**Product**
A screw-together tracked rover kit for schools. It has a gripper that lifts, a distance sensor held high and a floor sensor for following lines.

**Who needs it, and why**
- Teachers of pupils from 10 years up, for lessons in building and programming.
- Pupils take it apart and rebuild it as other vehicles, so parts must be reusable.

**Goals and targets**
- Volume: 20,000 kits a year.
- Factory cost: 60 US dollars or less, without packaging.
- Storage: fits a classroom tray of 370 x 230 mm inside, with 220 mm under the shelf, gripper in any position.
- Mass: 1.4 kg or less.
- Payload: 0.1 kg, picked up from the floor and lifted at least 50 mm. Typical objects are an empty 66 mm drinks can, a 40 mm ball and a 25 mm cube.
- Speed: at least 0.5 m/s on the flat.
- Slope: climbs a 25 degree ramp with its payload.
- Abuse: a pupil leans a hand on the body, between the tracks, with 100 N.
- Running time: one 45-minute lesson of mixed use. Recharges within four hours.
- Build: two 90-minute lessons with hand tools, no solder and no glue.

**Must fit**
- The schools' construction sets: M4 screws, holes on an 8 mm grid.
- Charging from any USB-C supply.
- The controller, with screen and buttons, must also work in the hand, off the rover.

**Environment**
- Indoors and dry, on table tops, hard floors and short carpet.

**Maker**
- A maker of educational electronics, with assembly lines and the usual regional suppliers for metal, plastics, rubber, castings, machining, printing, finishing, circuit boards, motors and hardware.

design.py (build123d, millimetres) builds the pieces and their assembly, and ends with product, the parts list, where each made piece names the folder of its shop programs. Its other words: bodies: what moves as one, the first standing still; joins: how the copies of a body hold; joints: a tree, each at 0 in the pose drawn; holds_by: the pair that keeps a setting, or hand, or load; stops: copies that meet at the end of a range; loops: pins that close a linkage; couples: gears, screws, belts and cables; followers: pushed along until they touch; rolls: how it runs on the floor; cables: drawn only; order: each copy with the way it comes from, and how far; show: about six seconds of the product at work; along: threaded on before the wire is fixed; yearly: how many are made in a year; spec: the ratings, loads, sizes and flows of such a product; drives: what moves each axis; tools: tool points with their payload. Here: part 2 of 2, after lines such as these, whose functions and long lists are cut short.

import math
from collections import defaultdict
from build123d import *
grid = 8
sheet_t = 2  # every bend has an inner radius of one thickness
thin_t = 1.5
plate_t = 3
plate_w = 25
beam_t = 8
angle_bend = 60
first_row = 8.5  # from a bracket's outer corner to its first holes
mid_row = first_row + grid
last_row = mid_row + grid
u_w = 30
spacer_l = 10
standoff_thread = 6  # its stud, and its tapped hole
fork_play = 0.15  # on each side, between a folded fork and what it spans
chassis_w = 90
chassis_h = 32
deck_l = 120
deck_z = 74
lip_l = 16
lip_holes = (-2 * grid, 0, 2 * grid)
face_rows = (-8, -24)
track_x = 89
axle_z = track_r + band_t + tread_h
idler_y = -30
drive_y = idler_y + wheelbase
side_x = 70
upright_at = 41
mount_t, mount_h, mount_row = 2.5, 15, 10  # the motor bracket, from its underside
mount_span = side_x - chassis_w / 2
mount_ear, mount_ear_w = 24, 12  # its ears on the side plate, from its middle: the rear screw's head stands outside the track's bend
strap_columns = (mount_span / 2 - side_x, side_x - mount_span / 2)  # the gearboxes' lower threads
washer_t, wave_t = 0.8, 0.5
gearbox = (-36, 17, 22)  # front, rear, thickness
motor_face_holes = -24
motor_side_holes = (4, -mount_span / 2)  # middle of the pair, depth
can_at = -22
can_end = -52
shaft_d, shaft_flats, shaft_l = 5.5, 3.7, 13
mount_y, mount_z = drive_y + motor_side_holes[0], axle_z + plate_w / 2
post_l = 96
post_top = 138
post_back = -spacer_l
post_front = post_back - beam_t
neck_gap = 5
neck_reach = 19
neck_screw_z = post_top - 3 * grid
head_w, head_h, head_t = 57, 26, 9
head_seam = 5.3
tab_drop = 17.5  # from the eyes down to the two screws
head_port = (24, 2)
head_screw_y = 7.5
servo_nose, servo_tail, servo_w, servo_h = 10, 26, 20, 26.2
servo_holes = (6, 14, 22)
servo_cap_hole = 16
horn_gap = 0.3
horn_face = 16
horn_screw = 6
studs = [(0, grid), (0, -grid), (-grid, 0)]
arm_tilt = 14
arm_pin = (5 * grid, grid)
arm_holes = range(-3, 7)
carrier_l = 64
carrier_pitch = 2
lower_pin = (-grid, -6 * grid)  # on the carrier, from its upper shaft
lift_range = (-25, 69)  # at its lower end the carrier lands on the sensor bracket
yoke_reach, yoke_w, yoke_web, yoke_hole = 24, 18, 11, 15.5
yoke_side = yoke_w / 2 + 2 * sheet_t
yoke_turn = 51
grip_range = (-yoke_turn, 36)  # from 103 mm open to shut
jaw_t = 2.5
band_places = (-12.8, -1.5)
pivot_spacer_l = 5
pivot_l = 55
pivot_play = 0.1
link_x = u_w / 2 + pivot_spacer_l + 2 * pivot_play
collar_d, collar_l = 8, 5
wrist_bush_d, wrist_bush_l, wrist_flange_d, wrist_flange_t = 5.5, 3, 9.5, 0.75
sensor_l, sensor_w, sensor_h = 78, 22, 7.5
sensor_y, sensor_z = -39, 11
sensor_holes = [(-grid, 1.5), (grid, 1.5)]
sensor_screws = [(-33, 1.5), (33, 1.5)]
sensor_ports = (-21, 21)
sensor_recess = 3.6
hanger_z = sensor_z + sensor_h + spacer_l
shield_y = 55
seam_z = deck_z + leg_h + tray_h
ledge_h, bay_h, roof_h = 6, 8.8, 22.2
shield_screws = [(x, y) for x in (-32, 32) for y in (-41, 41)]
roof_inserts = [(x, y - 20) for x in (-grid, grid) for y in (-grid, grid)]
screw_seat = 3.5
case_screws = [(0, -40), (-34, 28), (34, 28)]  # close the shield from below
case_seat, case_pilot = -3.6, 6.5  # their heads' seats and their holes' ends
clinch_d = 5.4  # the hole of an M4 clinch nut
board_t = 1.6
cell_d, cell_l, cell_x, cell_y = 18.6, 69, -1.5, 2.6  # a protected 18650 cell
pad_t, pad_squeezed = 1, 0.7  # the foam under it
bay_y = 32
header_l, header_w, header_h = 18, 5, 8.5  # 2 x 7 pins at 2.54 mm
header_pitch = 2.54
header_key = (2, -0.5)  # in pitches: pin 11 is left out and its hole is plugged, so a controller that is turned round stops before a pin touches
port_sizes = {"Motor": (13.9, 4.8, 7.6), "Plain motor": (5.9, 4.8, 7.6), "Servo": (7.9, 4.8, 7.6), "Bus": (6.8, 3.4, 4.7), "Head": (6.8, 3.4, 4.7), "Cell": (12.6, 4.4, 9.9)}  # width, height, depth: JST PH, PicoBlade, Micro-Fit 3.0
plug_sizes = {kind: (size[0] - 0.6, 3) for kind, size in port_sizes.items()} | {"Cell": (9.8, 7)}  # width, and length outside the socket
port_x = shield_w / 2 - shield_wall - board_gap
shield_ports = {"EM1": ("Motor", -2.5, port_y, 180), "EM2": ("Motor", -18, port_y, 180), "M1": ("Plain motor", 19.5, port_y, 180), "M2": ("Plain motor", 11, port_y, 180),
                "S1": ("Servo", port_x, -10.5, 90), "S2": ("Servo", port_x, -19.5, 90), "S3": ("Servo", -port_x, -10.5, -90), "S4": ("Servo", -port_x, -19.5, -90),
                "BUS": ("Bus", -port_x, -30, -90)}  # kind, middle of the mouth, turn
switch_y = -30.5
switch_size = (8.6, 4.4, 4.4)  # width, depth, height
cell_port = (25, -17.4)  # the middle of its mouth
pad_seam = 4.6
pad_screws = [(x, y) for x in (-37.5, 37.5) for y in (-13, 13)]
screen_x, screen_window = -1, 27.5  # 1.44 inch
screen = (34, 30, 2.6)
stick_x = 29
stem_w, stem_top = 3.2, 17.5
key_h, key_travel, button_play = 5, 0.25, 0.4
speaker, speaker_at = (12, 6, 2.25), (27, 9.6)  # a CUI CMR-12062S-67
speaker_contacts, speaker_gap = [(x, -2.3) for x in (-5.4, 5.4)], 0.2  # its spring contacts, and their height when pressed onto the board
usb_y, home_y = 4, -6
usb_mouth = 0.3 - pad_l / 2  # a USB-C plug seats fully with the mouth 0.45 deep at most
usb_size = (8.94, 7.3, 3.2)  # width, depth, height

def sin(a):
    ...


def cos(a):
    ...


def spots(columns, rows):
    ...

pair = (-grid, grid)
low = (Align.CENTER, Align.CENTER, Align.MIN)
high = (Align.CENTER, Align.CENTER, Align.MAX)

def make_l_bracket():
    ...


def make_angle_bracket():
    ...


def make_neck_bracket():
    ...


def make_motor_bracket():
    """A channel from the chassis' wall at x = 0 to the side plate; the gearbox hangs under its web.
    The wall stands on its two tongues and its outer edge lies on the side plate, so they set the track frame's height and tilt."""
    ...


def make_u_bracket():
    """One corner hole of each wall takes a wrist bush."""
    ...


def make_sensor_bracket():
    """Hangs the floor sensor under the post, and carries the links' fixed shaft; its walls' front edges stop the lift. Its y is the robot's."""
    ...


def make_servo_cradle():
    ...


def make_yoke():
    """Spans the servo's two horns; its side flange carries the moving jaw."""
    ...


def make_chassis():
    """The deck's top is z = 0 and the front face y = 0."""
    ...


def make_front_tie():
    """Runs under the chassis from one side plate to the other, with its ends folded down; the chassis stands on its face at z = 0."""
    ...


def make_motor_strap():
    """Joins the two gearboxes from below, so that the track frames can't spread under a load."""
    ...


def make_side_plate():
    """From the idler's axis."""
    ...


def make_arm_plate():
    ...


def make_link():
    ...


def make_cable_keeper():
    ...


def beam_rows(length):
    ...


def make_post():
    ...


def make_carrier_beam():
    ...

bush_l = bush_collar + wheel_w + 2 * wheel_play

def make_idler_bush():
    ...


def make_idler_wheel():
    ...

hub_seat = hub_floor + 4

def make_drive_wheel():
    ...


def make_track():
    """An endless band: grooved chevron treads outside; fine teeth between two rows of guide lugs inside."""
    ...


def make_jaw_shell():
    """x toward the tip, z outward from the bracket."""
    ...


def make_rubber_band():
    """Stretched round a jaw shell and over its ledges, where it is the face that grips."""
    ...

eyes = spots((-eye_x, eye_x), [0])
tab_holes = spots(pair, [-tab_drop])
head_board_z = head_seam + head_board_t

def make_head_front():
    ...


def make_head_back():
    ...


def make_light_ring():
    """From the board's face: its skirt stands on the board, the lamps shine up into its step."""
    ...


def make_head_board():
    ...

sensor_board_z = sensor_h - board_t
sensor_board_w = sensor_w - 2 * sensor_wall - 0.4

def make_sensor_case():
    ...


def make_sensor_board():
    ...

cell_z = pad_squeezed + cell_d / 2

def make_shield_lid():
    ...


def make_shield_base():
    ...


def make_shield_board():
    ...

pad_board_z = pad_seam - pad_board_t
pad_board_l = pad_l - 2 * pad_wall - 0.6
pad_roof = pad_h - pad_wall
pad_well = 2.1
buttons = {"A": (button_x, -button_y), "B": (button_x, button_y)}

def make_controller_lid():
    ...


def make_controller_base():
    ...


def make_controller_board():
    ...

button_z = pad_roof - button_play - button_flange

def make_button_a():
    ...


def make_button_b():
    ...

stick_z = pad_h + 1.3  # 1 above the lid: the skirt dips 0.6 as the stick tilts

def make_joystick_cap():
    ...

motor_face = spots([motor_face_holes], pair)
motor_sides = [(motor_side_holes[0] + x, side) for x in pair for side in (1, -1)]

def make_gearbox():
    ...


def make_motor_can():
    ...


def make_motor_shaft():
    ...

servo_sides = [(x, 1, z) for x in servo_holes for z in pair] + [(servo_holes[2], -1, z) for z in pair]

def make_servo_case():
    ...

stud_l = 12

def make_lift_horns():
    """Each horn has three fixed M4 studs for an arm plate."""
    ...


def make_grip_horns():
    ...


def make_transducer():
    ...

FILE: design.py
def make_speaker():
    """Its two spring contacts are drawn as pressed, with their tips on z = 0"""
    with BuildPart() as part:
        with Locations((0, 0, speaker_gap)):
            Box(*speaker, align=low)
        with Locations(*speaker_contacts):
            Box(0.6, 1, speaker_gap, align=low)
    return part.part


def make_cell():
    with BuildPart() as part:
        Cylinder(cell_d / 2, cell_l)
        fillet(part.edges().filter_by(GeomType.CIRCLE), 0.6)
    return part.part


def block(length, width, height):
    with BuildPart() as part:
        Box(length, width, height, align=low)
    return part.part


def plug_nose(kind, tight=0):
    """What goes into a socket, with its key."""
    _, height, depth = port_sizes[kind]
    with BuildPart() as part:
        with BuildSketch(Plane.XZ):
            with Locations((0, height / 2)):
                Rectangle(plug_sizes[kind][0] - 0.8 + tight, height - 1.4 + tight)
                Rectangle(1.6, height / 2, align=(Align.CENTER, Align.MIN))
        extrude(amount=-0.65 * depth)
    return part.part


def make_socket(kind):
    """Its mouth is at y = 0 and faces -y."""
    width, height, depth = port_sizes[kind]
    with BuildPart() as part:
        Box(width, depth, height, align=(Align.CENTER, Align.MIN, Align.MIN))
        add(plug_nose(kind), mode=Mode.SUBTRACT)
    return part.part


def make_plug(kind):
    height = port_sizes[kind][1]
    with BuildPart() as part:
        add(plug_nose(kind, 0.03))
        with Locations((0, 0, height / 2)):
            Box(*plug_sizes[kind], height - 0.8, align=(Align.CENTER, Align.MAX, Align.CENTER))
    return part.part


def make_power_switch():
    with BuildPart() as part:
        Box(*switch_size, align=(Align.CENTER, Align.MIN, Align.MIN))
        with Locations((1, 0, 2.4)):
            Box(3, 4, 3, align=(Align.CENTER, Align.MAX, Align.CENTER))
    return part.part


def header_pins(z, length, size):
    with BuildPart() as part:
        with BuildSketch(Plane.XY.offset(z)):
            with Locations(*[(i * header_pitch, j * header_pitch) for i, j in spots(range(-3, 4), (-0.5, 0.5)) if (i, j) != header_key]):
                Rectangle(size, size)
        extrude(amount=-length)
    return part.part


def make_header_socket():
    with BuildPart() as part:
        Box(header_l, header_w, header_h, align=low)
        add(header_pins(header_h, 6.5, 0.62), mode=Mode.SUBTRACT)
    return part.part


def make_header():
    with BuildPart() as part:
        Box(header_l, header_w, bay_h + pad_board_z - header_h, align=low)
        add(header_pins(0, 6, 0.64))
    return part.part


plunger_l = 3


def make_key_switch():
    with BuildPart() as part:
        Box(6, 6, 3.5, align=low)
        with Locations((0, 0, key_h - plunger_l - key_travel)):
            Cylinder(1.8, key_h, align=low, mode=Mode.SUBTRACT)
    return part.part


def make_key_plunger():
    with BuildPart() as part:
        with Locations((0, 0, key_h)):
            Cylinder(1.75, plunger_l, align=high)
    return part.part


def make_home_switch():
    with BuildPart() as part:
        Box(3.5, 3.5, 2.2, align=(Align.CENTER, Align.MIN, Align.MIN))
        with Locations((0, 0, 1.3)):
            Box(3, 2.6, 1.6, align=(Align.CENTER, Align.MAX, Align.CENTER))
    return part.part


def make_usb_socket():
    """Its mouth is at y = 0 and faces -y."""
    width, depth, height = usb_size
    with BuildPart() as part:
        with BuildSketch(Plane.XZ):
            with Locations((0, height / 2)):
                RectangleRounded(width, height, 1.5)
        extrude(amount=-depth)
        with BuildSketch(Plane.XZ):
            with Locations((0, height / 2)):
                RectangleRounded(width - 0.6, height - 0.6, 1.2)
                Rectangle(6.7, 0.7, mode=Mode.SUBTRACT)
        extrude(amount=-6.2, mode=Mode.SUBTRACT)
    return part.part


def make_joystick():
    with BuildPart() as part:
        Box(10, 10, 3.5, align=low)
        Box(stem_w, stem_w, stem_top - pad_seam, align=low)
    return part.part


def sleeve(d, bore, length, hexagon=False):
    with BuildPart() as part:
        with BuildSketch():
            RegularPolygon(d / 2, 6, major_radius=False) if hexagon else Circle(d / 2)
            Circle(bore / 2, mode=Mode.SUBTRACT)
        extrude(amount=length)
    return part.part


def make_standoff():
    with BuildPart() as part:
        with BuildSketch():
            RegularPolygon(3.5, 6, major_radius=False)
        extrude(amount=spacer_l)
        Cylinder(2, standoff_thread, align=high)
        chamfer(part.edges().group_by(Axis.Z)[0], 0.4)
        with Locations((0, 0, spacer_l)):
            Hole(2, standoff_thread)
    return part.part


def make_wrist_bush():
    """Its flange stands on z = 0."""
    with BuildPart() as part:
        Cylinder(wrist_flange_d / 2, wrist_flange_t, align=low)
        Cylinder(wrist_bush_d / 2, wrist_bush_l - wrist_flange_t, align=high)
        Hole(2.03)
        rims = part.edges().filter_by(GeomType.CIRCLE).group_by(Axis.Z)
        chamfer(rims[0] + rims[-1], 0.3)
    return part.part


def make_collar():
    with BuildPart() as part:
        add(sleeve(collar_d, 4.02, collar_l))
        with Locations(Plane.YZ.shift_origin((0, 0, collar_l / 2))):
            Cylinder(1.5, collar_d, align=low, mode=Mode.SUBTRACT)
    return part.part


def make_shaft():
    with BuildPart() as part:
        Cylinder(2, pivot_l, align=low)
        chamfer(part.edges().filter_by(GeomType.CIRCLE), 0.4)
    return part.part


def make_nut():
    with BuildPart() as part:
        with BuildSketch(Plane.XZ):
            Polygon((2, 0), (3.5, 0), (4.2, 0.5), (4.2, 2.7), (3.5, 3.2), (2, 3.2), align=None)
        revolve(axis=Axis.Z)
        add(sleeve(7, 1, 3.2, True), mode=Mode.INTERSECT)
    return part.part


def make_lock_nut():
    with BuildPart() as part:
        add(make_nut())
        with BuildSketch(Plane.XZ):
            Polygon((2, 3.2), (3.3, 3.2), (3.3, 4.5), (2.8, 5), (2, 5), align=None)
        revolve(axis=Axis.Z)
    return part.part


def make_clinch_nut():
    with BuildPart() as part:
        Cylinder(7.9 / 2, 2, align=low)
        Cylinder(clinch_d / 2, 0.9, align=high)
        Hole(2)
    return part.part


def make_insert():
    with BuildPart() as part:
        Cylinder(2.5, 6, align=high)
        Hole(2)
    return part.part


def make_screw(d, length, head_d, head_h, key=0, point=0.12):
    """A button head with a hexagon socket of key across, or else a pan head with a cross."""
    rim, top = (0.15, 0.22) if key else (0.45, 0.3)
    with BuildPart() as part:
        with BuildSketch(Plane.XZ):
            with BuildLine():
                shank = Polyline((top * head_d, head_h), (0, head_h), (0, -length), (d / 2 - min(point, 0.4) * d, -length), (d / 2, point * d - length), (d / 2, 0), (head_d / 2, 0), (head_d / 2, rim * head_h))
                RadiusArc(shank @ 1, shank @ 0, -0.55 * head_d)
            make_face()
        revolve(axis=Axis.Z)
        with BuildSketch(Plane.XY.offset(head_h)):
            if key:
                RegularPolygon(key / 2, 6, major_radius=False)
            else:
                Rectangle(d, d / 4)
                Rectangle(d / 4, d)
        extrude(amount=-0.6 * head_h, mode=Mode.SUBTRACT)
    return part.part


def make_collar_screw():
    with BuildPart() as part:
        with BuildSketch(Plane.XZ):
            Polygon((0, 0), (0, -6), (1.2, -6), (1.5, -5.7), (1.5, -1.86), (3.36, 0), align=None)
        revolve(axis=Axis.Z)
        with BuildSketch():
            RegularPolygon(1, 6, major_radius=False)
        extrude(amount=-1.3, mode=Mode.SUBTRACT)
    return part.part


# ---------------------------------------------------------------- where everything stands

def frame(origin, x, z):
    return Plane(origin, x, z).location


def point(place, *at):
    return (place * Pos(*at)).position


def way(place, *direction):
    return point(place, *direction) - place.position


X, Y, Z = Vector(1, 0, 0), Vector(0, 1, 0), Vector(0, 0, 1)
flip = Rot(180, 0, 0)
sides = (("left", 1, 1), ("right", -1, 2))  # name, sign of x, copy
other_leg = frame((0, 0, 0), (-cos(angle_bend), 0, sin(angle_bend)), (sin(angle_bend), 0, cos(angle_bend)))

lift_axis = Vector(0, post_front - servo_w / 2, post_top + beam_rows(post_l)[3] + servo_holes[1])
arm = frame(lift_axis, (0, -cos(arm_tilt), sin(arm_tilt)), -X)
wrist_axis = point(arm, *arm_pin)
carrier = Pos(wrist_axis) * Rot(carrier_pitch, 0, 0)
link_tip = point(carrier, 0, *lower_pin)
link_root = link_tip + lift_axis - wrist_axis
beam_front = -3 * grid - beam_t
grip_servo = carrier * Pos(-servo_holes[1], beam_front - thin_t - servo_w / 2, -carrier_l / 2)
jaw = grip_servo * Rot(0, 0, yoke_turn)
neck = frame((0, post_back, neck_screw_z + last_row), -Z, Y)
nape = neck * other_leg * Pos(2 * mid_row, 0, 0) * Rot(0, 180, 0)
head = frame(point(nape * other_leg, first_row + tab_drop, 0, sheet_t), X, -Y)
sensor = Pos(0, sensor_y, sensor_z)
shield = Pos(0, shield_y, seam_z)
pad = shield * Pos(0, bay_y, bay_h)

places, bodies, joins = defaultdict(list), defaultdict(list), []


def put(piece, where, come=Z, body="frame", travel=30, join=None):
    """The step that brings copies of a piece to their places; join = (copy, kind) fastens them."""
    names = []
    for place in where if isinstance(where, list) else [where]:
        places[piece].append(place)
        names.append(f"{piece}-{len(places[piece])}")
    bodies[body] += names
    joins.extend([name, *join] for name in names if join)
    return {"put": names, "from": list(come), "travel": travel}


def last(piece):
    return f"{piece}-{len(places[piece])}"


def together(*steps):
    return {**steps[0], "put": [name for step in steps for name in step["put"]]}


def group(name, steps, come, travel=60):
    return [{"group": name, "steps": steps}, {"put": ["@" + name], "from": list(come), "travel": travel}]


def seats(place, holes, z=0):
    return [place * Pos(x, y, z) for x, y in holes]


def screws(piece, where, body="frame", travel=None):
    return put(piece, where, way(where[0], 0, 0, 1), body, travel or float(piece.split("x")[-1]) + 2)


def nuts(where, body="frame", travel=5, nut="Nut"):
    return put(nut, where, way(where[0], 0, 0, 1), body, travel)


def bolts(length, where, grip, body="frame", turn=0, nut="Nut"):
    """M4 screws from the seats' side, and their nuts beyond the grip."""
    return [screws(f"Screw M4x{length}", where, body), nuts([seat * Pos(0, 0, -grip) * flip * Rot(0, 0, turn) for seat in where], body, length - grip + 0.5, nut)]


def sprung(piece, where, body, travel=None):
    """M2.5 screws, each locked by a wave washer."""
    return [put("Wave washer", where, way(where[0], 0, 0, 1), body, 10), screws(piece, [seat * Pos(0, 0, wave_t) for seat in where], body, travel)]


sockets = {}


def socket(name, kind, place, board, come):
    step = put(f"{kind} socket", place, come, join=(board, "solder"))
    sockets[name] = kind, place, last(f"{kind} socket")
    return step


def plug(name):
    kind, place, copy = sockets[name]
    return put(f"{kind} plug", place, way(place, 0, -1, 0), travel=8, join=(copy, "press"))  # held by its sprung contacts and its catch


def track_frame(side, name):
    """Side plate, motor, brackets and idler."""
    out = X * side
    motor = frame((side * side_x, drive_y, axle_z), Y, out)
    guard = frame((side * (side_x + plate_t), drive_y + motor_face_holes - last_row, axle_z), Y, out)
    mount = frame((side * chassis_w / 2, mount_y, mount_z), out, Z)
    wall = frame(mount.position + Z * mount_row, Y, out)
    axle = frame((side * (side_x + plate_t), idler_y, axle_z), Y, out)
    steps = [put("Side plate", frame((side * (side_x + plate_t / 2) - plate_t / 2, idler_y, axle_z), Y, X)),
             put("Motor bracket", mount), *bolts(12, seats(wall, spots((-mount_ear, mount_ear), [0]), mount_span + plate_t), plate_t + mount_t, nut="Lock nut"),
             together(put("Gearbox", motor, -out), put("Motor can", motor * Pos(can_at, 0, 0)), put("Motor shaft", motor, body=f"{name} drive")),
             screws("Screw M4x8", seats(mount, spots([mount_span / 2], pair), mount_t)),
             put("L bracket", guard, out), screws("Screw M4x10", seats(guard, spots([last_row], pair), sheet_t)),
             put("Idler bush", axle, out), put("Idler wheel", axle * Pos(0, 0, track_x - side_x - plate_t), out, f"{name} idler"),
             put("Washer", axle * Pos(0, 0, bush_l), out), *bolts(35, [axle * Pos(0, 0, bush_l + washer_t)], bush_l + washer_t + plate_t, nut="Lock nut")]
    wheel = motor * Pos(0, 0, track_x - side_x)
    return [*group(f"{name} track frame", steps, out), *bolts(12, seats(wall, spots(pair, [0]), mount_t), mount_t + sheet_t, nut="Lock nut"),
            put("Drive wheel", wheel, out, f"{name} drive"), *sprung("Screw M2.5x12", [wheel * Pos(0, 0, hub_seat)], f"{name} drive", 25)]


def floor_sensor():
    board = [put("Sensor board", sensor * Pos(0, 0, sensor_board_z))]
    board += [socket(f"floor {k}", "Bus", sensor * Pos(x, sensor_board_w / 2, sensor_board_z) * flip, last("Sensor board"), -Z) for k, x in enumerate(sensor_ports)]
    return [put("Sensor case", sensor), *group("sensor board", board, Z), screws("Tapping screw 2.2x6.5", seats(sensor, sensor_screws, sensor_h)),
            put("Long spacer", seats(sensor, sensor_holes, sensor_h)), put("Sensor bracket", Pos(0, 0, hanger_z)),
            *bolts(20, [seat * flip for seat in seats(sensor, sensor_holes, sensor_recess)], hanger_z + thin_t - sensor_z - sensor_recess, turn=90)]


def head_unit():
    board = [put("Head board", head * Pos(0, 0, head_seam))]
    board.append(put("Transducer", seats(head, eyes, head_board_z), -Y, join=(last("Head board"), "solder")))
    for k, side in enumerate((-1, 1)):
        upright = head * frame((side * head_port[0] - port_sizes["Head"][1] / 2, head_port[1], head_seam - port_sizes["Head"][2]), Y, X)
        board.append(socket(f"head {k}", "Head", upright, last("Head board"), Y))
    return [put("Head front", head), put("Light ring", seats(head, eyes, head_board_z), Y), *group("head board", board, Y), put("Head back", head, Y),
            screws("Tapping screw 2.2x6.5", [head * Pos(0, head_screw_y, 0) * flip])]


def post_unit():
    """The post with the lift servo, the neck and the head."""
    front, back = frame((0, post_front, 0), X, -Y), frame((0, post_back, 0), -X, Y)
    cap = frame((0, post_back - beam_t / 2 - neck_reach, post_top + neck_gap + sheet_t), -Z, Y)
    top = Pos(0, post_back - beam_t / 2, post_top)
    return [put("Post", top),
            together(put("Lift servo", frame(lift_axis, -Z, X), -Y), put("Lift horns", arm, body="arm")),
            screws("Screw M4x14", seats(back, spots(pair, [lift_axis.Z - servo_holes[1]]))),
            put("Angle bracket", neck, Y), *bolts(14, seats(front, spots(pair, [neck_screw_z])), beam_t + sheet_t),
            put("Angle bracket", nape), *bolts(8, seats(nape, spots([mid_row], pair), sheet_t), 2 * sheet_t),
            put("Short spacer", seats(top * Rot(0, 0, 90), spots([0], pair))), put("Neck bracket", cap, -Y),
            screws("Screw M4x12", seats(top, spots(pair, [0]), neck_gap + sheet_t)),
            *group("head", head_unit(), -Y), *bolts(14, seats(head, tab_holes, head_t - 1), head_t - 1 + sheet_t)]


def jaw_unit(bracket_place, body):
    """An angle bracket with its shell."""
    shell = bracket_place * other_leg * Pos(mid_row, 0, 0) * flip
    steps = [put("Angle bracket", bracket_place, body=body), put("Jaw shell", shell, way(shell, 0, 0, 1), body), *bolts(8, seats(shell, spots(pair, pair), jaw_t), jaw_t + sheet_t, body, 90)]
    bands = put("Rubber band", seats(shell, spots(band_places, [0])), body=body, join=(last("Jaw shell"), "tie"))
    return steps, {"put": bands["put"], "in_place": "wound"}  # closed loops, stretched over the jaw and held by their own pull


def gripper():
    ahead = way(carrier, 0, -1, 0)
    web = carrier * frame((0, -3 * grid, 0), -X, Y)
    rows = beam_rows(carrier_l)
    moving = jaw * frame((-yoke_hole - last_row, -yoke_side, 0), X, -Y)
    fixed = grip_servo * frame((servo_holes[2] + last_row, -servo_w / 2, 0), -X, -Y)
    finger = fixed * other_leg * Pos(2 * mid_row, 0, -sheet_t) * Rot(0, 0, 180)
    steps = [put("Carrier beam", carrier * Pos(0, beam_front + beam_t / 2, 0) * Rot(0, 0, 180), body="carrier"),
             put("U bracket", seats(web, spots([0], (rows[0], rows[3] + grid))), -ahead, "carrier"), *bolts(16, seats(web, spots(pair, (rows[0], rows[3])), thin_t), thin_t + beam_t, "carrier"),
             put("Servo cradle", carrier * frame((0, beam_front, -carrier_l / 2), X, -Y), ahead, "carrier"),
             together(put("Grip servo", grip_servo, ahead, "carrier"), put("Grip horns", jaw, body="jaw")),
             screws("Screw M4x14", seats(web, spots(pair, rows[1:2])), "carrier"), screws("Screw M4x16", seats(web, spots(pair, rows[2:3]), thin_t), "carrier")]
    for side in (1, -1):
        steps.append(put("Wrist bush", frame(wrist_axis + X * side * u_w / 2, Y, X * side), X * side, "carrier", 10, ("U bracket-1", "press")))
    for turn in (Pos(), flip):
        steps.append(screws("Black screw M2.5x5", [grip_servo * turn * Pos(servo_cap_hole, 0, servo_h / 2 + fork_play + thin_t)], "carrier"))
    fixed_steps, fixed_bands = jaw_unit(finger, "carrier")
    fixed_steps += [put("Angle bracket", fixed, way(finger, 1, 0, 0), "carrier"), *bolts(8, [seat * flip for seat in seats(finger, spots([mid_row], pair))], 2 * sheet_t, "carrier"), fixed_bands]
    steps += [*group("fixed jaw", fixed_steps, ahead), screws("Screw M4x8", seats(fixed, spots([last_row], pair), sheet_t), "carrier")]
    moving_steps, moving_bands = jaw_unit(moving, "jaw")
    moving_steps += [put("Yoke", jaw * frame((-yoke_reach, 0, 0), Y, X), way(jaw, 0, 1, 0), "jaw"), *bolts(8, [seat * flip for seat in seats(moving, spots([last_row], pair), -sheet_t)], 2 * sheet_t, "jaw"), moving_bands]
    steps += group("moving jaw", moving_steps, way(jaw, -1, 0, 0))
    for turn in (Pos(), flip):
        steps += sprung("Black screw M2.5x5", seats(jaw * turn, spots([0], (-horn_screw, horn_screw)), horn_face + fork_play + sheet_t), "jaw")
    return steps


def collar(at, side, x, screw_way, body):
    place = frame(at + X * side * x, screw_way, X * side)
    return [put("Collar", place, X * side, body, 12), screws("Collar screw M3x6", [place * frame((8, 0, collar_l / 2), Y, X)], body)]


def lift():
    """The arms, the gripper on its shafts, and the links."""
    keeper = arm * Pos(arm_holes[0] * grid, 0, -horn_face)
    left_arm = [put("Arm plate", arm * Pos(0, 0, -horn_face - plate_t), X, "arm"), put("Keeper spacer", seats(keeper, spots([0], pair), -plate_t - sheet_t), X, "arm"),
                put("Cable keeper", keeper * Pos(0, 0, -plate_t - 2 * sheet_t), X, "arm"), *bolts(12, seats(keeper, spots([0], pair)), plate_t + 2 * sheet_t, "arm")]
    steps = [*group("left arm", left_arm, X, 20), nuts([seat * flip for seat in seats(arm, studs, -horn_face - plate_t)], "arm", 12, "Lock nut"),
             put("Arm plate", arm * Pos(0, 0, horn_face), -X, "arm", 20), nuts(seats(arm, studs, horn_face + plate_t), "arm", 12, "Lock nut"),
             *group("gripper", gripper(), -Y)]
    arm_outside = horn_face + plate_t + pivot_play
    steps += group("wrist shaft", [put("Shaft", frame(wrist_axis - X * pivot_l / 2, Y, X), X, "arm"), *collar(wrist_axis, 1, arm_outside, Z, "arm")], X)  # its first collar is its head
    steps += collar(wrist_axis, -1, arm_outside, Z, "arm")
    pivots = ((link_root, "frame"), (link_tip, "carrier"))
    steps += [put("Shaft", frame(at - X * pivot_l / 2, Y, X), X, body, 60) for at, body in pivots]
    for name, side, _ in sides:
        steps += [put("Pivot spacer", frame(at + X * side * (u_w / 2 + pivot_play), Y, X * side), X * side, body, 20) for at, body in pivots]
        steps.append(put("Link", frame(link_root + X * side * link_x, link_tip - link_root, X * side), X * side, f"{name} link", 12))
        for (at, body), screw_way in zip(pivots, (Y - Z, -Y)):
            steps += collar(at, side, link_x + sheet_t + pivot_play, screw_way, body)
    return steps


def shield_unit():
    board = [put("Shield board", shield * Pos(0, 0, -board_t))]
    on = last("Shield board")
    board += [socket(name, kind, shield * Pos(x, y) * Rot(0, 0, turn), on, Z) for name, (kind, x, y, turn) in shield_ports.items()]
    board += [socket("cell", "Cell", shield * Pos(*cell_port), on, Z),
              put("Power switch", shield * Pos(port_x, switch_y) * Rot(0, 0, 90), join=(on, "solder")),
              put("Header socket", shield * Pos(0, bay_y), join=(on, "solder")),
              put("Cell pad", shield * Pos(cell_x, cell_y), join=(on, "glue"))]
    lid = [put("Shield lid", shield), put("Insert", seats(shield, roof_inserts, roof_h - 0.4), join=("Shield lid-1", "press"))]
    return [put("Shield base", shield), *group("shield board", board, Z), put("Cell", shield * Pos(cell_x, cell_y, cell_z) * Rot(0, 90, 0), join=(last("Cell pad"), "glue")), plug("cell"),
            *group("shield lid", lid, Z), screws("Tapping screw 2.2x9.5", [seat * flip for seat in seats(shield, case_screws, case_seat)], travel=25)]


def controller():
    board = [put("Controller board", pad * Pos(0, 0, pad_board_z))]
    on = last("Controller board")
    board += [together(put("Key switch", pad * Pos(*at, pad_seam), join=(on, "solder")), put("Key plunger", pad * Pos(*at, pad_seam), body=f"key {kind}")) for kind, at in buttons.items()]
    board += [put("Joystick", pad * Pos(stick_x, 0, pad_seam), join=(on, "solder")), put("Home switch", pad * Pos(0.3 - pad_board_l / 2, home_y, pad_seam) * Rot(0, 0, -90), join=(on, "solder")),
              put("USB socket", pad * Pos(usb_mouth, usb_y, pad_seam) * Rot(0, 0, -90), join=(on, "solder")),
              put("Header", pad * Pos(0, 0, header_h - bay_h), -Z, join=(on, "solder"))]
    steps = [put("Controller lid", pad), put("Screen", pad * Pos(screen_x - 1.5, 0, pad_roof - screen[2]), -Z, join=("Controller lid-1", "glue")),
             put("Speaker", pad * Pos(*speaker_at, pad_seam), -Z)]
    steps += [put(f"Button {kind}", pad * Pos(*at, button_z), -Z, f"button {kind}") for kind, at in buttons.items()]
    joins.append(["Header-1", "Header socket-1", "press"])  # 13 sprung contacts hold the 35 g controller with 4 N or more
    return [*steps, *group("controller board", board, -Z), put("Controller base", pad, -Z),
            screws("Tapping screw 2.2x8", [seat * flip for seat in seats(pad, pad_screws, pad_well)]),
            put("Joystick cap", pad * Pos(stick_x, 0, stick_z), join=("Joystick-1", "press"))]


chassis_face = frame((0, 0, deck_z), X, -Y)
post_grip = spacer_l + beam_t
front_tie = frame((0, idler_y + upright_at, deck_z - chassis_h), X, -Z)
motor_strap = frame((0, mount_y, axle_z - plate_w / 2), X, -Z)
order = [put("Chassis", Pos(0, 0, deck_z)),
         put("Clinch nut", [seat * flip for seat in seats(Pos(0, shield_y, deck_z), shield_screws, -sheet_t)], -Z, travel=chassis_h + grid, join=("Chassis-1", "press")),
         put("Standoff", seats(chassis_face, spots(pair, face_rows)), -Y),
         {"put": nuts([seat * flip for seat in seats(chassis_face, spots(pair, face_rows), -sheet_t)])["put"], "path": [[0, lip_l + grid, 0], [0, 0, -chassis_h]]},
         *group("shield", shield_unit(), Z), screws("Screw M4x25", seats(shield, shield_screws, screw_seat), travel=50),
         *group("post", post_unit(), -Y), screws("Screw M4x12", seats(chassis_face, spots(pair, face_rows[:1]), post_grip)),
         *group("floor sensor", floor_sensor(), -Y), screws("Screw M4x14", seats(chassis_face, spots(pair, face_rows[1:]), post_grip + thin_t)),
         *lift(),
         put("Front tie", front_tie, -Z), screws("Screw M4x12", seats(front_tie, spots(lip_holes[::2], [0]), plate_t)),
         {"put": nuts([seat * flip for seat in seats(front_tie, spots(lip_holes[::2], [0]), -sheet_t)], nut="Lock nut")["put"], "path": [[0, 0, grid], [0, 3 * grid, 0], [0, 0, -chassis_h]]},
         *track_frame(1, "left"), *track_frame(-1, "right"),
         *[step for _, side, _ in sides for step in bolts(12, seats(frame((side * (side_x + plate_t), idler_y + upright_at, axle_z), Z, X * side), [(0, 0), (-grid, 0)]), 2 * plate_t, turn=90, nut="Lock nut")],
         put("Motor strap", motor_strap, -Z), screws("Screw M4x8", seats(motor_strap, spots(strap_columns, pair), sheet_t)),
         *group("controller", controller(), Z),
         *[plug(name) for name in ("EM1", "EM2", "S3", "S4", "BUS", "floor 0", "head 0", "head 1")],
         {"put": put("Track", [frame((x, (idler_y + drive_y) / 2, axle_z), Y, X) for x in (track_x, -track_x)])["put"], "in_place": "opened"}]  # endless: stretched over the wheels, then tensioned at the idlers


def copies(piece, shape):
    return [place * shape for place in places[piece]]


def button_screw(length):
    return make_screw(4, length, 7.6, 2.2, 2.5)


if __name__ == "__main__":
    servo_case = make_servo_case()
    assembly = Compound(children=[
        *copies("Chassis", make_chassis()),  # Chassis
        *copies("Side plate", make_side_plate()),  # Side plate
        *copies("L bracket", make_l_bracket()),  # L bracket
        *copies("Motor bracket", make_motor_bracket()),  # Motor bracket
        *copies("Front tie", make_front_tie()),  # Front tie
        *copies("Motor strap", make_motor_strap()),  # Motor strap
        *copies("Angle bracket", make_angle_bracket()),  # Angle bracket
        *copies("Neck bracket", make_neck_bracket()),  # Neck bracket
        *copies("U bracket", make_u_bracket()),  # U bracket
        *copies("Sensor bracket", make_sensor_bracket()),  # Sensor bracket
        *copies("Servo cradle", make_servo_cradle()),  # Servo cradle
        *copies("Yoke", make_yoke()),  # Yoke
        *copies("Arm plate", make_arm_plate()),  # Arm plate
        *copies("Link", make_link()),  # Link
        *copies("Cable keeper", make_cable_keeper()),  # Cable keeper
        *copies("Post", make_post()),  # Post
        *copies("Carrier beam", make_carrier_beam()),  # Carrier beam
        *copies("Idler bush", make_idler_bush()),  # Idler bush
        *copies("Idler wheel", make_idler_wheel()),  # Idler wheel
        *copies("Drive wheel", make_drive_wheel()),  # Drive wheel
        *copies("Track", make_track()),  # Track
        *copies("Jaw shell", make_jaw_shell()),  # Jaw shell
        *copies("Head front", make_head_front()),  # Head front
        *copies("Head back", make_head_back()),  # Head back
        *copies("Light ring", make_light_ring()),  # Light ring
        *copies("Head board", make_head_board()),  # Head board
        *copies("Sensor case", make_sensor_case()),  # Sensor case
        *copies("Sensor board", make_sensor_board()),  # Sensor board
        *copies("Shield base", make_shield_base()),  # Shield base
        *copies("Shield lid", make_shield_lid()),  # Shield lid
        *copies("Shield board", make_shield_board()),  # Shield board
        *copies("Controller base", make_controller_base()),  # Controller base
        *copies("Controller lid", make_controller_lid()),  # Controller lid
        *copies("Controller board", make_controller_board()),  # Controller board
        *copies("Button A", make_button_a()),  # Button A
        *copies("Button B", make_button_b()),  # Button B
        *copies("Joystick cap", make_joystick_cap()),  # Joystick cap
        *copies("Gearbox", make_gearbox()),  # Gearbox
        *copies("Motor can", make_motor_can()),  # Motor can
        *copies("Motor shaft", make_motor_shaft()),  # Motor shaft
        *copies("Lift servo", servo_case),  # Lift servo
        *copies("Lift horns", make_lift_horns()),  # Lift horns
        *copies("Grip servo", servo_case),  # Grip servo
        *copies("Grip horns", make_grip_horns()),  # Grip horns
        *copies("Transducer", make_transducer()),  # Transducer
        *copies("Cell", make_cell()),  # Cell
        *copies("Cell pad", block(50, 8, pad_t)),  # Cell pad
        *copies("Screen", block(*screen)),  # Screen
        *copies("Speaker", make_speaker()),  # Speaker
        *copies("Joystick", make_joystick()),  # Joystick
        *copies("Key switch", make_key_switch()),  # Key switch
        *copies("Key plunger", make_key_plunger()),  # Key plunger
        *copies("Home switch", make_home_switch()),  # Home switch
        *copies("USB socket", make_usb_socket()),  # USB socket
        *copies("Power switch", make_power_switch()),  # Power switch
        *copies("Header", make_header()),  # Header
        *copies("Header socket", make_header_socket()),  # Header socket
        *copies("Motor socket", make_socket("Motor")),  # Motor socket
        *copies("Plain motor socket", make_socket("Plain motor")),  # Plain motor socket
        *copies("Servo socket", make_socket("Servo")),  # Servo socket
        *copies("Bus socket", make_socket("Bus")),  # Bus socket
        *copies("Head socket", make_socket("Head")),  # Head socket
        *copies("Cell socket", make_socket("Cell")),  # Cell socket
        *copies("Motor plug", make_plug("Motor")),  # Motor plug
        *copies("Servo plug", make_plug("Servo")),  # Servo plug
        *copies("Bus plug", make_plug("Bus")),  # Bus plug
        *copies("Head plug", make_plug("Head")),  # Head plug
        *copies("Cell plug", make_plug("Cell")),  # Cell plug
        *copies("Rubber band", make_rubber_band()),  # Rubber band
        *copies("Shaft", make_shaft()),  # Shaft
        *copies("Collar", make_collar()),  # Collar
        *copies("Long spacer", sleeve(7, 4.2, spacer_l, True)),  # Long spacer
        *copies("Standoff", make_standoff()),  # Standoff
        *copies("Short spacer", sleeve(7, 4.2, neck_gap, True)),  # Short spacer
        *copies("Pivot spacer", sleeve(7, 4.2, pivot_spacer_l)),  # Pivot spacer
        *copies("Keeper spacer", sleeve(7, 4.2, sheet_t)),  # Keeper spacer
        *copies("Washer", sleeve(9, 4.3, washer_t)),  # Washer
        *copies("Wave washer", sleeve(6, 2.7, wave_t)),  # Wave washer
        *copies("Wrist bush", make_wrist_bush()),  # Wrist bush
        *copies("Insert", make_insert()),  # Insert
        *copies("Nut", make_nut()),  # Nut
        *copies("Lock nut", make_lock_nut()),  # Lock nut
        *copies("Clinch nut", make_clinch_nut()),  # Clinch nut
        *copies("Screw M4x8", button_screw(8)),  # Screw M4x8
        *copies("Screw M4x10", button_screw(10)),  # Screw M4x10
        *copies("Screw M4x12", button_screw(12)),  # Screw M4x12
        *copies("Screw M4x14", button_screw(14)),  # Screw M4x14
        *copies("Screw M4x16", button_screw(16)),  # Screw M4x16
        *copies("Screw M4x20", button_screw(20)),  # Screw M4x20
        *copies("Screw M4x25", button_screw(25)),  # Screw M4x25
        *copies("Screw M4x35", button_screw(35)),  # Screw M4x35
        *copies("Screw M2.5x12", make_screw(2.5, 12, 5, 2.1)),  # Screw M2.5x12
        *copies("Black screw M2.5x5", make_screw(2.5, 5, 4.7, 1.5, 1.5)),  # Black screw M2.5x5
        *copies("Collar screw M3x6", make_collar_screw()),  # Collar screw M3x6
        *copies("Tapping screw 2.2x6.5", make_screw(2.2, 6.5, 4.2, 1.8, point=0.8)),  # Tapping screw 2.2x6.5
        *copies("Tapping screw 2.2x8", make_screw(2.2, 8, 4.2, 1.8, point=0.8)),  # Tapping screw 2.2x8
        *copies("Tapping screw 2.2x9.5", make_screw(2.2, 9.5, 4.2, 1.8, point=0.8)),  # Tapping screw 2.2x9.5
    ])

# ---------------------------------------------------------------- the product

def made(names, material, finish, **more):
    return {name: {"folder": name.lower().replace(" ", "_"), "material": material, "finish": finish, **more} for name in names}


def bought(name, finish, material, grams, **more):
    return {"bought": name, "finish": finish, "material": material, "grams": grams, **more}


def thread(d, start, direction, length, male=False):
    return {"male": male, "d": d, "pitch": {2.5: 0.45, 3: 0.5, 4: 0.7}[d], "from": list(start), "to": list(Vector(start) + direction * length)}


def lead(d, finish, *points):
    """A cable through (body, point, direction), or (point, direction) on the frame."""
    return {"d": d, "finish": finish, "through": [[p[0] if len(p) == 3 else "frame", list(p[-2]), list(p[-1])] for p in points]}


def mouth(name, leaving=True, across=0):
    """Where a cable meets its plug."""
    kind, place, _ = sockets[name]
    return point(place, across, -plug_sizes[kind][1], port_sizes[kind][1] / 2), way(place, 0, -1 if leaving else 1, 0)


def motor_cables(side, port):
    """The can's own lead to the encoder board in the gearbox, and the cable round the rear wall."""
    can_y, can_x, inner, end = drive_y + can_at, side_x + can_end + 2, side_x - gearbox[2], mouth(port, False)
    return [lead(1.6, "black rubber", ((side * can_x, can_y - 1, axle_z - 5), -X * side), ((side * (can_x - 6), can_y - 7, axle_z - 2), -Y + Z / 2), ((side * can_x, can_y - 13, axle_z + 1), X * side), ((side * inner, can_y - 13, axle_z + 1), X * side)),
            lead(2.4, "black rubber", ((side * inner, drive_y + 6, axle_z), -X * side), ((side * 30, drive_y + 24, axle_z), Y), ((end[0].X + side * 10, deck_l + 14, 58), Z), ((end[0].X, deck_l + 4, end[0].Z - 3), -Y + Z / 2), end)]


def under_shield(port, z, x):
    """From a port on the right side, under the shield and out between its front legs."""
    start = mouth(port)
    y = start[0].Y
    return [start, ((start[0].X - 8, y, (start[0].Z + z) / 2), -Z), ((start[0].X, y, z), X), ((x - 8, y, z), X), ((x, y - 8, z), -Y)]


def cell_wire(d, finish, across, z):
    """From the cell's end over its socket, and round into the plug."""
    end = mouth("cell", False, across)
    x, y = end[0].X, end[0].Y - shield_y
    return lead(d, finish, (point(shield, cell_x + cell_l / 2, cell_y, z), X), (point(shield, cell_x + cell_l / 2 + 5.2, cell_y - 6, z), -Y), (point(shield, x + 4, -15, 12.6), -X - Y),
                (point(shield, x, y, 12.4), -Y), (point(shield, x, y - 5.1, 7.3), -Z), end)


def behind_neck(x, port):
    """From behind the post's top up to the head."""
    end = mouth(port, False)
    side = math.copysign(1, end[0].X)
    return [((x, -4, 122), Z), ((x, 10, 142), Y + Z * 0.6), ((x, 26, 166), Z), ((side * 12, 28, 180), X * side + Z / 2), end]


def backward(points):
    return [(at, -Vector(direction)) for at, direction in points[::-1]]


def on_arm(along, across, out, direction):
    return "arm", point(arm, along, across, -horn_face - out), way(arm, *direction)


def on_carrier(at, direction):
    return "carrier", point(carrier, *at), way(carrier, *direction)


# The grip servo's lead crosses each joint in a free loop that is longer than the joint's whole range asks
lift_loop = [((28, -1, 77), X - Y / 2), ((42, -10, 84), Z + X / 2 - Y / 2), ((42, -14, 98), Z - X / 3), on_arm(-31, 0, 12, (-0.2, 0, 1))]
wrist_loop = [on_arm(18, -16, 5, (1, 0.3, -0.2)), on_arm(arm_pin[0], arm_pin[1], 16, (1, 0.3, -0.3)), on_carrier((29, -30, -20), (-0.3, -0.7, -1)), on_carrier((20, -42, -31), (-1, -0.5, -0.3))]
flex_x, flex_z = screen_x - 1.5 - screen[0] / 2, pad_roof - screen[2]

cables = [
    *motor_cables(1, "EM1"), *motor_cables(-1, "EM2"),
    lead(1.6, "black rubber", *under_shield("S4", 79.5, -14), ((-14, 3, 79.5), -Y), ((-14, -4, 72), -Z), ((-14, -12, 64), -Y), ((-14, -21, 64), -Y), ((-8, -28, 64), X), (lift_axis - Z * servo_tail - X * 2, Z)),
    lead(1.6, "red rubber", *under_shield("S3", 77, 21), ((21, 7, 77), -Y), *lift_loop, on_arm(-27, 0, 4, (1, 0, 0)), on_arm(-21, 0, 4, (1, 0, 0)), on_arm(-15, -8, 4.5, (0, -1, 0)),
         on_arm(-4, -18, 4.5, (1, 0, 0)), *wrist_loop, on_carrier((servo_tail - servo_holes[1], -43.5, -carrier_l / 2), (-1, 0, 0))),
    lead(1.6, "black rubber", *under_shield("BUS", 82, -2), ((-2, 4, 82), -Y), ((-2, -4, 92), Z), *behind_neck(-2, "head 0")),
    lead(1.6, "black rubber", *backward(behind_neck(2, "head 1")), ((2, -5, 44), -Z), ((-10, -10, 28), -X - Z), mouth("floor 0", False)),
    cell_wire(1.7, "red rubber", 3, 7), cell_wire(1.7, "black rubber", 0, 9.3), cell_wire(1.1, "white rubber", -3, 11.3),  # plus and minus of 18 AWG, and the thermistor
    # The screen's flex is 60 long: it is latched in while the board lies beside the lid, and folds away under the screen
    lead(0.15, "#c08020 plastic", *[(point(pad, x, 0, z), direction) for x, z, direction in (
        (flex_x, flex_z + 1.2, -X), (flex_x - 0.9, flex_z + 0.5, -Z), (flex_x, flex_z - 0.2, X), (6, flex_z - 0.2, X), (6.5, flex_z - 0.7, -Z), (6, flex_z - 1.2, -X),
        (flex_x, flex_z - 1.2, -X), (flex_x - 1.5, flex_z - 2.7, -Z), (screen_x - 17, pad_seam + 0.4, X))]),
]
blue, black, smoked = "#0aa0e0 anodised aluminium", "#2c2c2e plastic", "#2a2c30 smoked clear plastic"
gearmotor = "180 encoder gear motor 7.4 V 0.75 A, 39.6:1, 200 rpm, 0.147 N m, 360 counts a turn"
servo = "two-horn digital servo, 180 degrees, 5 V 0.8 A, 250:1, 0.45 N m stalled, 67 rpm"
key_switch = "tactile switch 6 x 6 x 5, 12 V 50 mA"
servo_threads = [thread(4, (x, side * servo_w / 2, z), -Y * side, 7) for x, side, z in servo_sides] + [thread(2.5, (servo_cap_hole, 0, side * servo_h / 2), -Z * side, 4.5) for side in (1, -1)]
port_names = {"Motor": "JST PH 6-pin 2 A", "Plain motor": "JST PH 2-pin 2 A", "Servo": "JST PH 3-pin 2 A", "Bus": "PicoBlade 4-pin 1 A", "Head": "PicoBlade 4-pin 1 A upright", "Cell": "Micro-Fit 3.0 3-pin 8.5 A"}
standard = {"Nut": "ISO4032 M4", "Lock nut": "ISO10511 M4", "Clinch nut": "CLINCH M4", "Washer": "ISO7089 M4", "Shaft": f"ISO2338 4x{pivot_l}",
            "Screw M2.5x12": "ISO7045 M2.5x12", "Collar screw M3x6": "ISO10642 M3x6", **{f"Tapping screw 2.2x{n}": f"TAPPING 2.2x{n}" for n in (6.5, 8, 9.5)},
            **{f"Screw M4x{n}": f"ISO7380 M4x{n}" for n in (8, 10, 12, 14, 16, 20, 25, 35)}}

product = {
    "name": "Tracked educational with gripper",
    "yearly": 20000,
    "pieces": {
        **made(["Chassis", "Side plate", "L bracket", "Motor bracket", "Angle bracket", "Neck bracket", "U bracket", "Sensor bracket", "Servo cradle", "Arm plate", "Cable keeper", "Front tie", "Motor strap"], "aluminium 5052-H32", blue),
        **made(["Link"], "aluminium 5052-H32", "#c01820 anodised aluminium"),
        **made(["Yoke"], "aluminium 5052-H32", "#2c2c2e anodised aluminium"),
        **made(["Post", "Carrier beam"], "aluminium 6063-T6", blue),
        **made(["Idler bush"], "brass C360", "brass"),
        **made(["Idler wheel", "Drive wheel"], "acetal (POM)", "black plastic"),
        **made(["Track"], "rubber NR", "black rubber"),
        **made(["Jaw shell", "Head front", "Head back", "Sensor case"], "ABS", black),
        **made(["Light ring"], "PC", "#10e8f0 plastic"),
        **made(["Shield base", "Shield lid", "Controller base", "Controller lid"], "PC", smoked),
        **made(["Button A", "Button B"], "ABS", "#d8d8d8 plastic"),
        **made(["Joystick cap"], "silicone", "#d8d8d8 plastic"),
        **made(["Shield board", "Controller board", "Head board", "Sensor board"], "FR4", "black plastic"),
        "Gearbox": bought(gearmotor, "#20b0e0 plastic", "PA6-GF30", 36, threads=[thread(4, (*at, 0), -Z, 7) for at in motor_face] + [thread(4, (x, side * plate_w / 2, motor_side_holes[1]), -Y * side, 7) for x, side in motor_sides]),
        "Motor can": bought(gearmotor, "#d4d4d4 paint", "steel", 32),
        "Motor shaft": bought(gearmotor, "steel", "steel", 4, threads=[thread(2.5, (0, 0, shaft_l), -Z, 10)]),
        "Lift servo": bought(servo, black, "PA6-GF30", 28, threads=servo_threads),
        "Lift horns": bought(servo, blue, "aluminium", 16, threads=[thread(4, (x, y, side * horn_face), Z * side, stud_l, True) for x, y in studs for side in (1, -1)]),
        "Grip servo": bought(servo, black, "PA6-GF30", 28, threads=servo_threads),
        "Grip horns": bought(servo, black, "aluminium", 6, threads=[thread(2.5, (0, y, side * horn_face), -Z * side, horn_face - servo_h / 2 - horn_gap) for y in (-horn_screw, horn_screw) for side in (1, -1)]),
        "Transducer": bought("ultrasonic transducer 40 kHz, 10 mm", "#707888 paint", "aluminium", 1),
        "Cell": bought("18650 lithium-ion cell 3.7 V 2500 mAh 3C with protection circuit, NTC thermistor and lead", "#9098a0 plastic", "steel", 47),
        "Cell pad": bought("double-sided foam tape 50 x 8 x 1", "black rubber", "foam", 0.1),
        "Screen": bought("1.44 inch colour TFT display 128 x 128, 3.3 V 0.1 W, with 60 mm flex lead", "#101414 plastic", "glass", 4),
        "Speaker": bought("speaker 12 x 6 x 2.25, 32 ohm 30 mW, with spring contacts", "black plastic", "PA6", 0.5),
        "Joystick": bought("five-way navigation switch 12 V 50 mA", "black plastic", "PA6", 0.8),
        "Key switch": bought(key_switch, "black plastic", "PA6", 0.25),
        "Key plunger": bought(key_switch, "black plastic", "PA6", 0.05),
        "Home switch": bought("side-push tactile switch with long stem, 12 V 50 mA", "#d8d8d8 plastic", "PA6", 0.1),
        "USB socket": bought("USB-C socket, 16 contacts, 5 V 3 A", "chrome", "steel", 1),
        "Power switch": bought("slide switch SPDT, angled, 12 V 0.1 A", "black plastic", "PA6", 0.5),
        "Header": bought("pin header 2 x 7, 2.54 mm, 3 A, keyed at pin 11", "black plastic", "PA6", 0.9),
        "Header socket": bought("pin socket 2 x 7, 2.54 mm, 3 A, keyed at pin 11", "black plastic", "PA6", 1),
        **{f"{kind} socket": bought(f"socket {name}", "white plastic", "PA6", 0.4) for kind, name in port_names.items()},
        **{f"{kind} plug": bought(f"plug {name}", "white plastic", "PA6", 0.3) for kind, name in port_names.items() if kind != "Plain motor"},
        "Rubber band": bought("rubber band 1.2 x 1, 25 mm across", "black rubber", "rubber", 0.15),
        "Collar": bought("shaft collar 4 x 8 x 5, tapped M3", "chrome", "steel", 1.4, threads=[thread(3, (collar_d / 2, 0, collar_l / 2), -X, 2)]),
        "Long spacer": bought("hexagon spacer 7 x 4.2 x 10, nickel-plated", "chrome", "brass", 2.4),
        "Standoff": bought("hexagon standoff M4 x 10, male and female, nickel-plated", "chrome", "steel", 3.3, threads=[thread(4, (0, 0, spacer_l), -Z, standoff_thread), thread(4, (0, 0, 0), -Z, standoff_thread, True)]),
        "Wrist bush": bought("flanged polymer plain bush 4 x 5.5 x 3, flange 9.5 x 0.75", "white plastic", "PA6", 0.1),
        "Short spacer": bought("hexagon spacer 7 x 4.2 x 5, nickel-plated", "chrome", "brass", 1.2),
        "Pivot spacer": bought("nylon spacer 7 x 4.2 x 5", "white plastic", "PA6", 0.2),
        "Keeper spacer": bought("nylon spacer 7 x 4.2 x 2", "white plastic", "PA6", 0.1),
        "Insert": {"bought": "INSERT M4x6", "finish": "brass"},
        "Black screw M2.5x5": {"bought": "ISO7380 M2.5x5", "finish": "blackened steel"},
        "Wave washer": {"bought": "DIN137 M2.5", "finish": "blackened steel"},
        **{piece: {"bought": name, "finish": "chrome"} for piece, name in standard.items()},
    },
    "bodies": dict(bodies),
    "joins": joins,
    "joints": [
        *[{"name": f"{name} {wheel}", "type": "hinge", "on": "frame", "moves": f"{name} {wheel}", "at": [side * track_x, y, axle_z], "axis": [1, 0, 0]} for name, side, _ in sides for wheel, y in (("drive", drive_y), ("idler", idler_y))],
        {"name": "lift", "type": "hinge", "on": "frame", "moves": "arm", "at": lift_axis, "axis": X, "range": lift_range},
        {"name": "wrist", "type": "hinge", "on": "arm", "moves": "carrier", "at": wrist_axis, "axis": X},
        *[{"name": f"{name} link", "type": "hinge", "on": "frame", "moves": f"{name} link", "at": link_root + X * side * link_x, "axis": X} for name, side, _ in sides],
        {"name": "grip", "type": "hinge", "on": "carrier", "moves": "jaw", "at": jaw.position, "axis": way(jaw, 0, 0, 1), "range": grip_range},
        *[{"name": f"button {kind}", "type": "slide", "on": "frame", "moves": f"button {kind}", "at": point(pad, *at, pad_roof), "axis": -Z, "range": [-button_play, key_travel], "holds_by": "hand"} for kind, at in buttons.items()],
        *[{"name": f"key {kind}", "type": "slide", "on": "frame", "moves": f"key {kind}", "at": point(pad, *at, pad_seam), "axis": -Z, "range": [0, key_travel]} for kind, at in buttons.items()],
    ],
    "followers": [{"joint": f"key {kind}", "between": [f"Key plunger-{k}", f"Button {kind}-1"], "toward": -1} for k, kind in enumerate(buttons, 1)],
    "stops": [{"joint": "lift", "at": lift_range[1], "between": ["U bracket-2", "Sensor bracket-1"]},
              *[{"joint": f"button {kind}", "at": end, "between": between} for k, kind in enumerate(buttons, 1)
                for end, between in ((-button_play, [f"Button {kind}-1", "Controller lid-1"]), (key_travel, [f"Button {kind}-1", f"Key plunger-{k}"]))]],
    "loops": [{"between": [f"{name} link", "carrier"], "at": link_tip + X * side * link_x, "axis": X} for name, side, _ in sides],
    "couples": [{"follows": f"{name} idler", "drive": f"{name} drive", "between": [f"Idler wheel-{k}", f"Drive wheel-{k}"], "belt": f"Track-{k}"} for name, _, k in sides],
    # A track's peak is what its bridge's current limit of 1.1 A gives, a little more than its grip on the floor can take.
    # The controller ramps every start, stop and reversal at 2 m/s2, 0.04 N m a track on the flat: with its payload the rover would tip at 3.8 m/s2. Loaded, it goes down steep slopes backward.
    "drives": [
        *[{"joint": f"{name} drive", "by": [f"Gearbox-{k}", f"Motor shaft-{k}"], "rated": 0.147, "peak": 0.21, "speed": 1200} for name, _, k in sides],
        {"joint": "lift", "by": ["Lift servo-1", "Lift horns-1"], "rated": 0.2, "peak": 0.45, "speed": 400},
        {"joint": "grip", "by": ["Grip servo-1", "Grip horns-1"], "rated": 0.2, "peak": 0.45, "speed": 400},
    ],
    # The jaws press with 3.5 N at the servo's rated torque and 8 N near its stall. A 66 mm can lies between a rubber band (friction 0.6) and the fixed jaw's front nuts (0.17):
    # they hold 2.7 to 6 N, and the payload weighs 1 N.
    "tools": [{"on": "Jaw shell-1", "at": point(carrier, 10, -100, -carrier_l / 2), "payload_kg": 0.1}],
    "rolls": {"along": [0, -1, 0], "wheels": [[f"{name} drive", f"Drive wheel-{k}"] for name, _, k in sides]},  # the wheels roll in the tracks, which lie on the floor
    # Rails: cell 3.7 V, 7.5 A, fused at 8 A behind its 8.5 A plug; stepped up to 7.4 V, 2.2 A (motors) and 5 V, 2.7 A (servos, bus, controller); 3.3 V on each board.
    # At 90 % in the converters: with all drives at rated torque 11.1 + 9 W take 6.0 A from the cell, 6.8 A at 3.3 V; with all four stalled 9.1 + 13.5 W take 6.8 A.
    # The shield's processor reads the cell's current at a shunt and holds it to 7 A by the tracks' duty; it reads the cell's thermistor too, and stops the drives at 55 C.
    # USB, 5 V, 2 A, charges the cell at 1 A in about 3 hours, with a red and a green lamp, and feeds the controller, on the rover or off it.
    # The power switch turns on the transistor that feeds both converters, so it cuts every drive.
    # Left and right motor, 0.75 A rated: a bridge of a DRV8411 each, with dead time and a coasting state, which chops at 1.1 A, so the 2 A plugs never see the stall current.
    # Their six-core cables from EM1 and EM2 also bring 3.3 V and return both encoder channels. A suppressor diode takes their braking energy and holds the rail to 10 V.
    # Grip and lift servo, 0.36 A rated and 0.8 A stalled: 5 V, ground and a pulse by three-core leads from S3 and S4; their potentiometers are inside.
    # Head, then floor sensor, 0.45 A in all: 5 V, ground and a serial pair by the four-core bus from BUS. Controller, 0.63 A: by the header. Screen: by its flex.
    # Every 5 V outlet has a resettable fuse that trips under its plug's rating: the bus holds 0.5 A and trips at 1 A; each servo port and the header hold 1 A and trip at 1.95 A.
    "cables": cables,
    "order": order,
    "show": [{"move": {"grip": -45, "lift": lift_range[1] - 2}, "seconds": 1.2}, {"move": {"roll": 120}, "seconds": 1.5}, {"move": {"grip": 10}, "seconds": 0.8},
             {"move": {"lift": -22}, "seconds": 1.2}, {"move": {"roll": 0}, "seconds": 1.5}],
    "spec": {"grams": 1200, "volts": 3.7, "watts": 27.75,  # the mass is an estimate
             "loads": [{"on": "Shield lid-1", "newtons": 100, "way": [0, 0, -1]}]},  # a hand leans on it
}
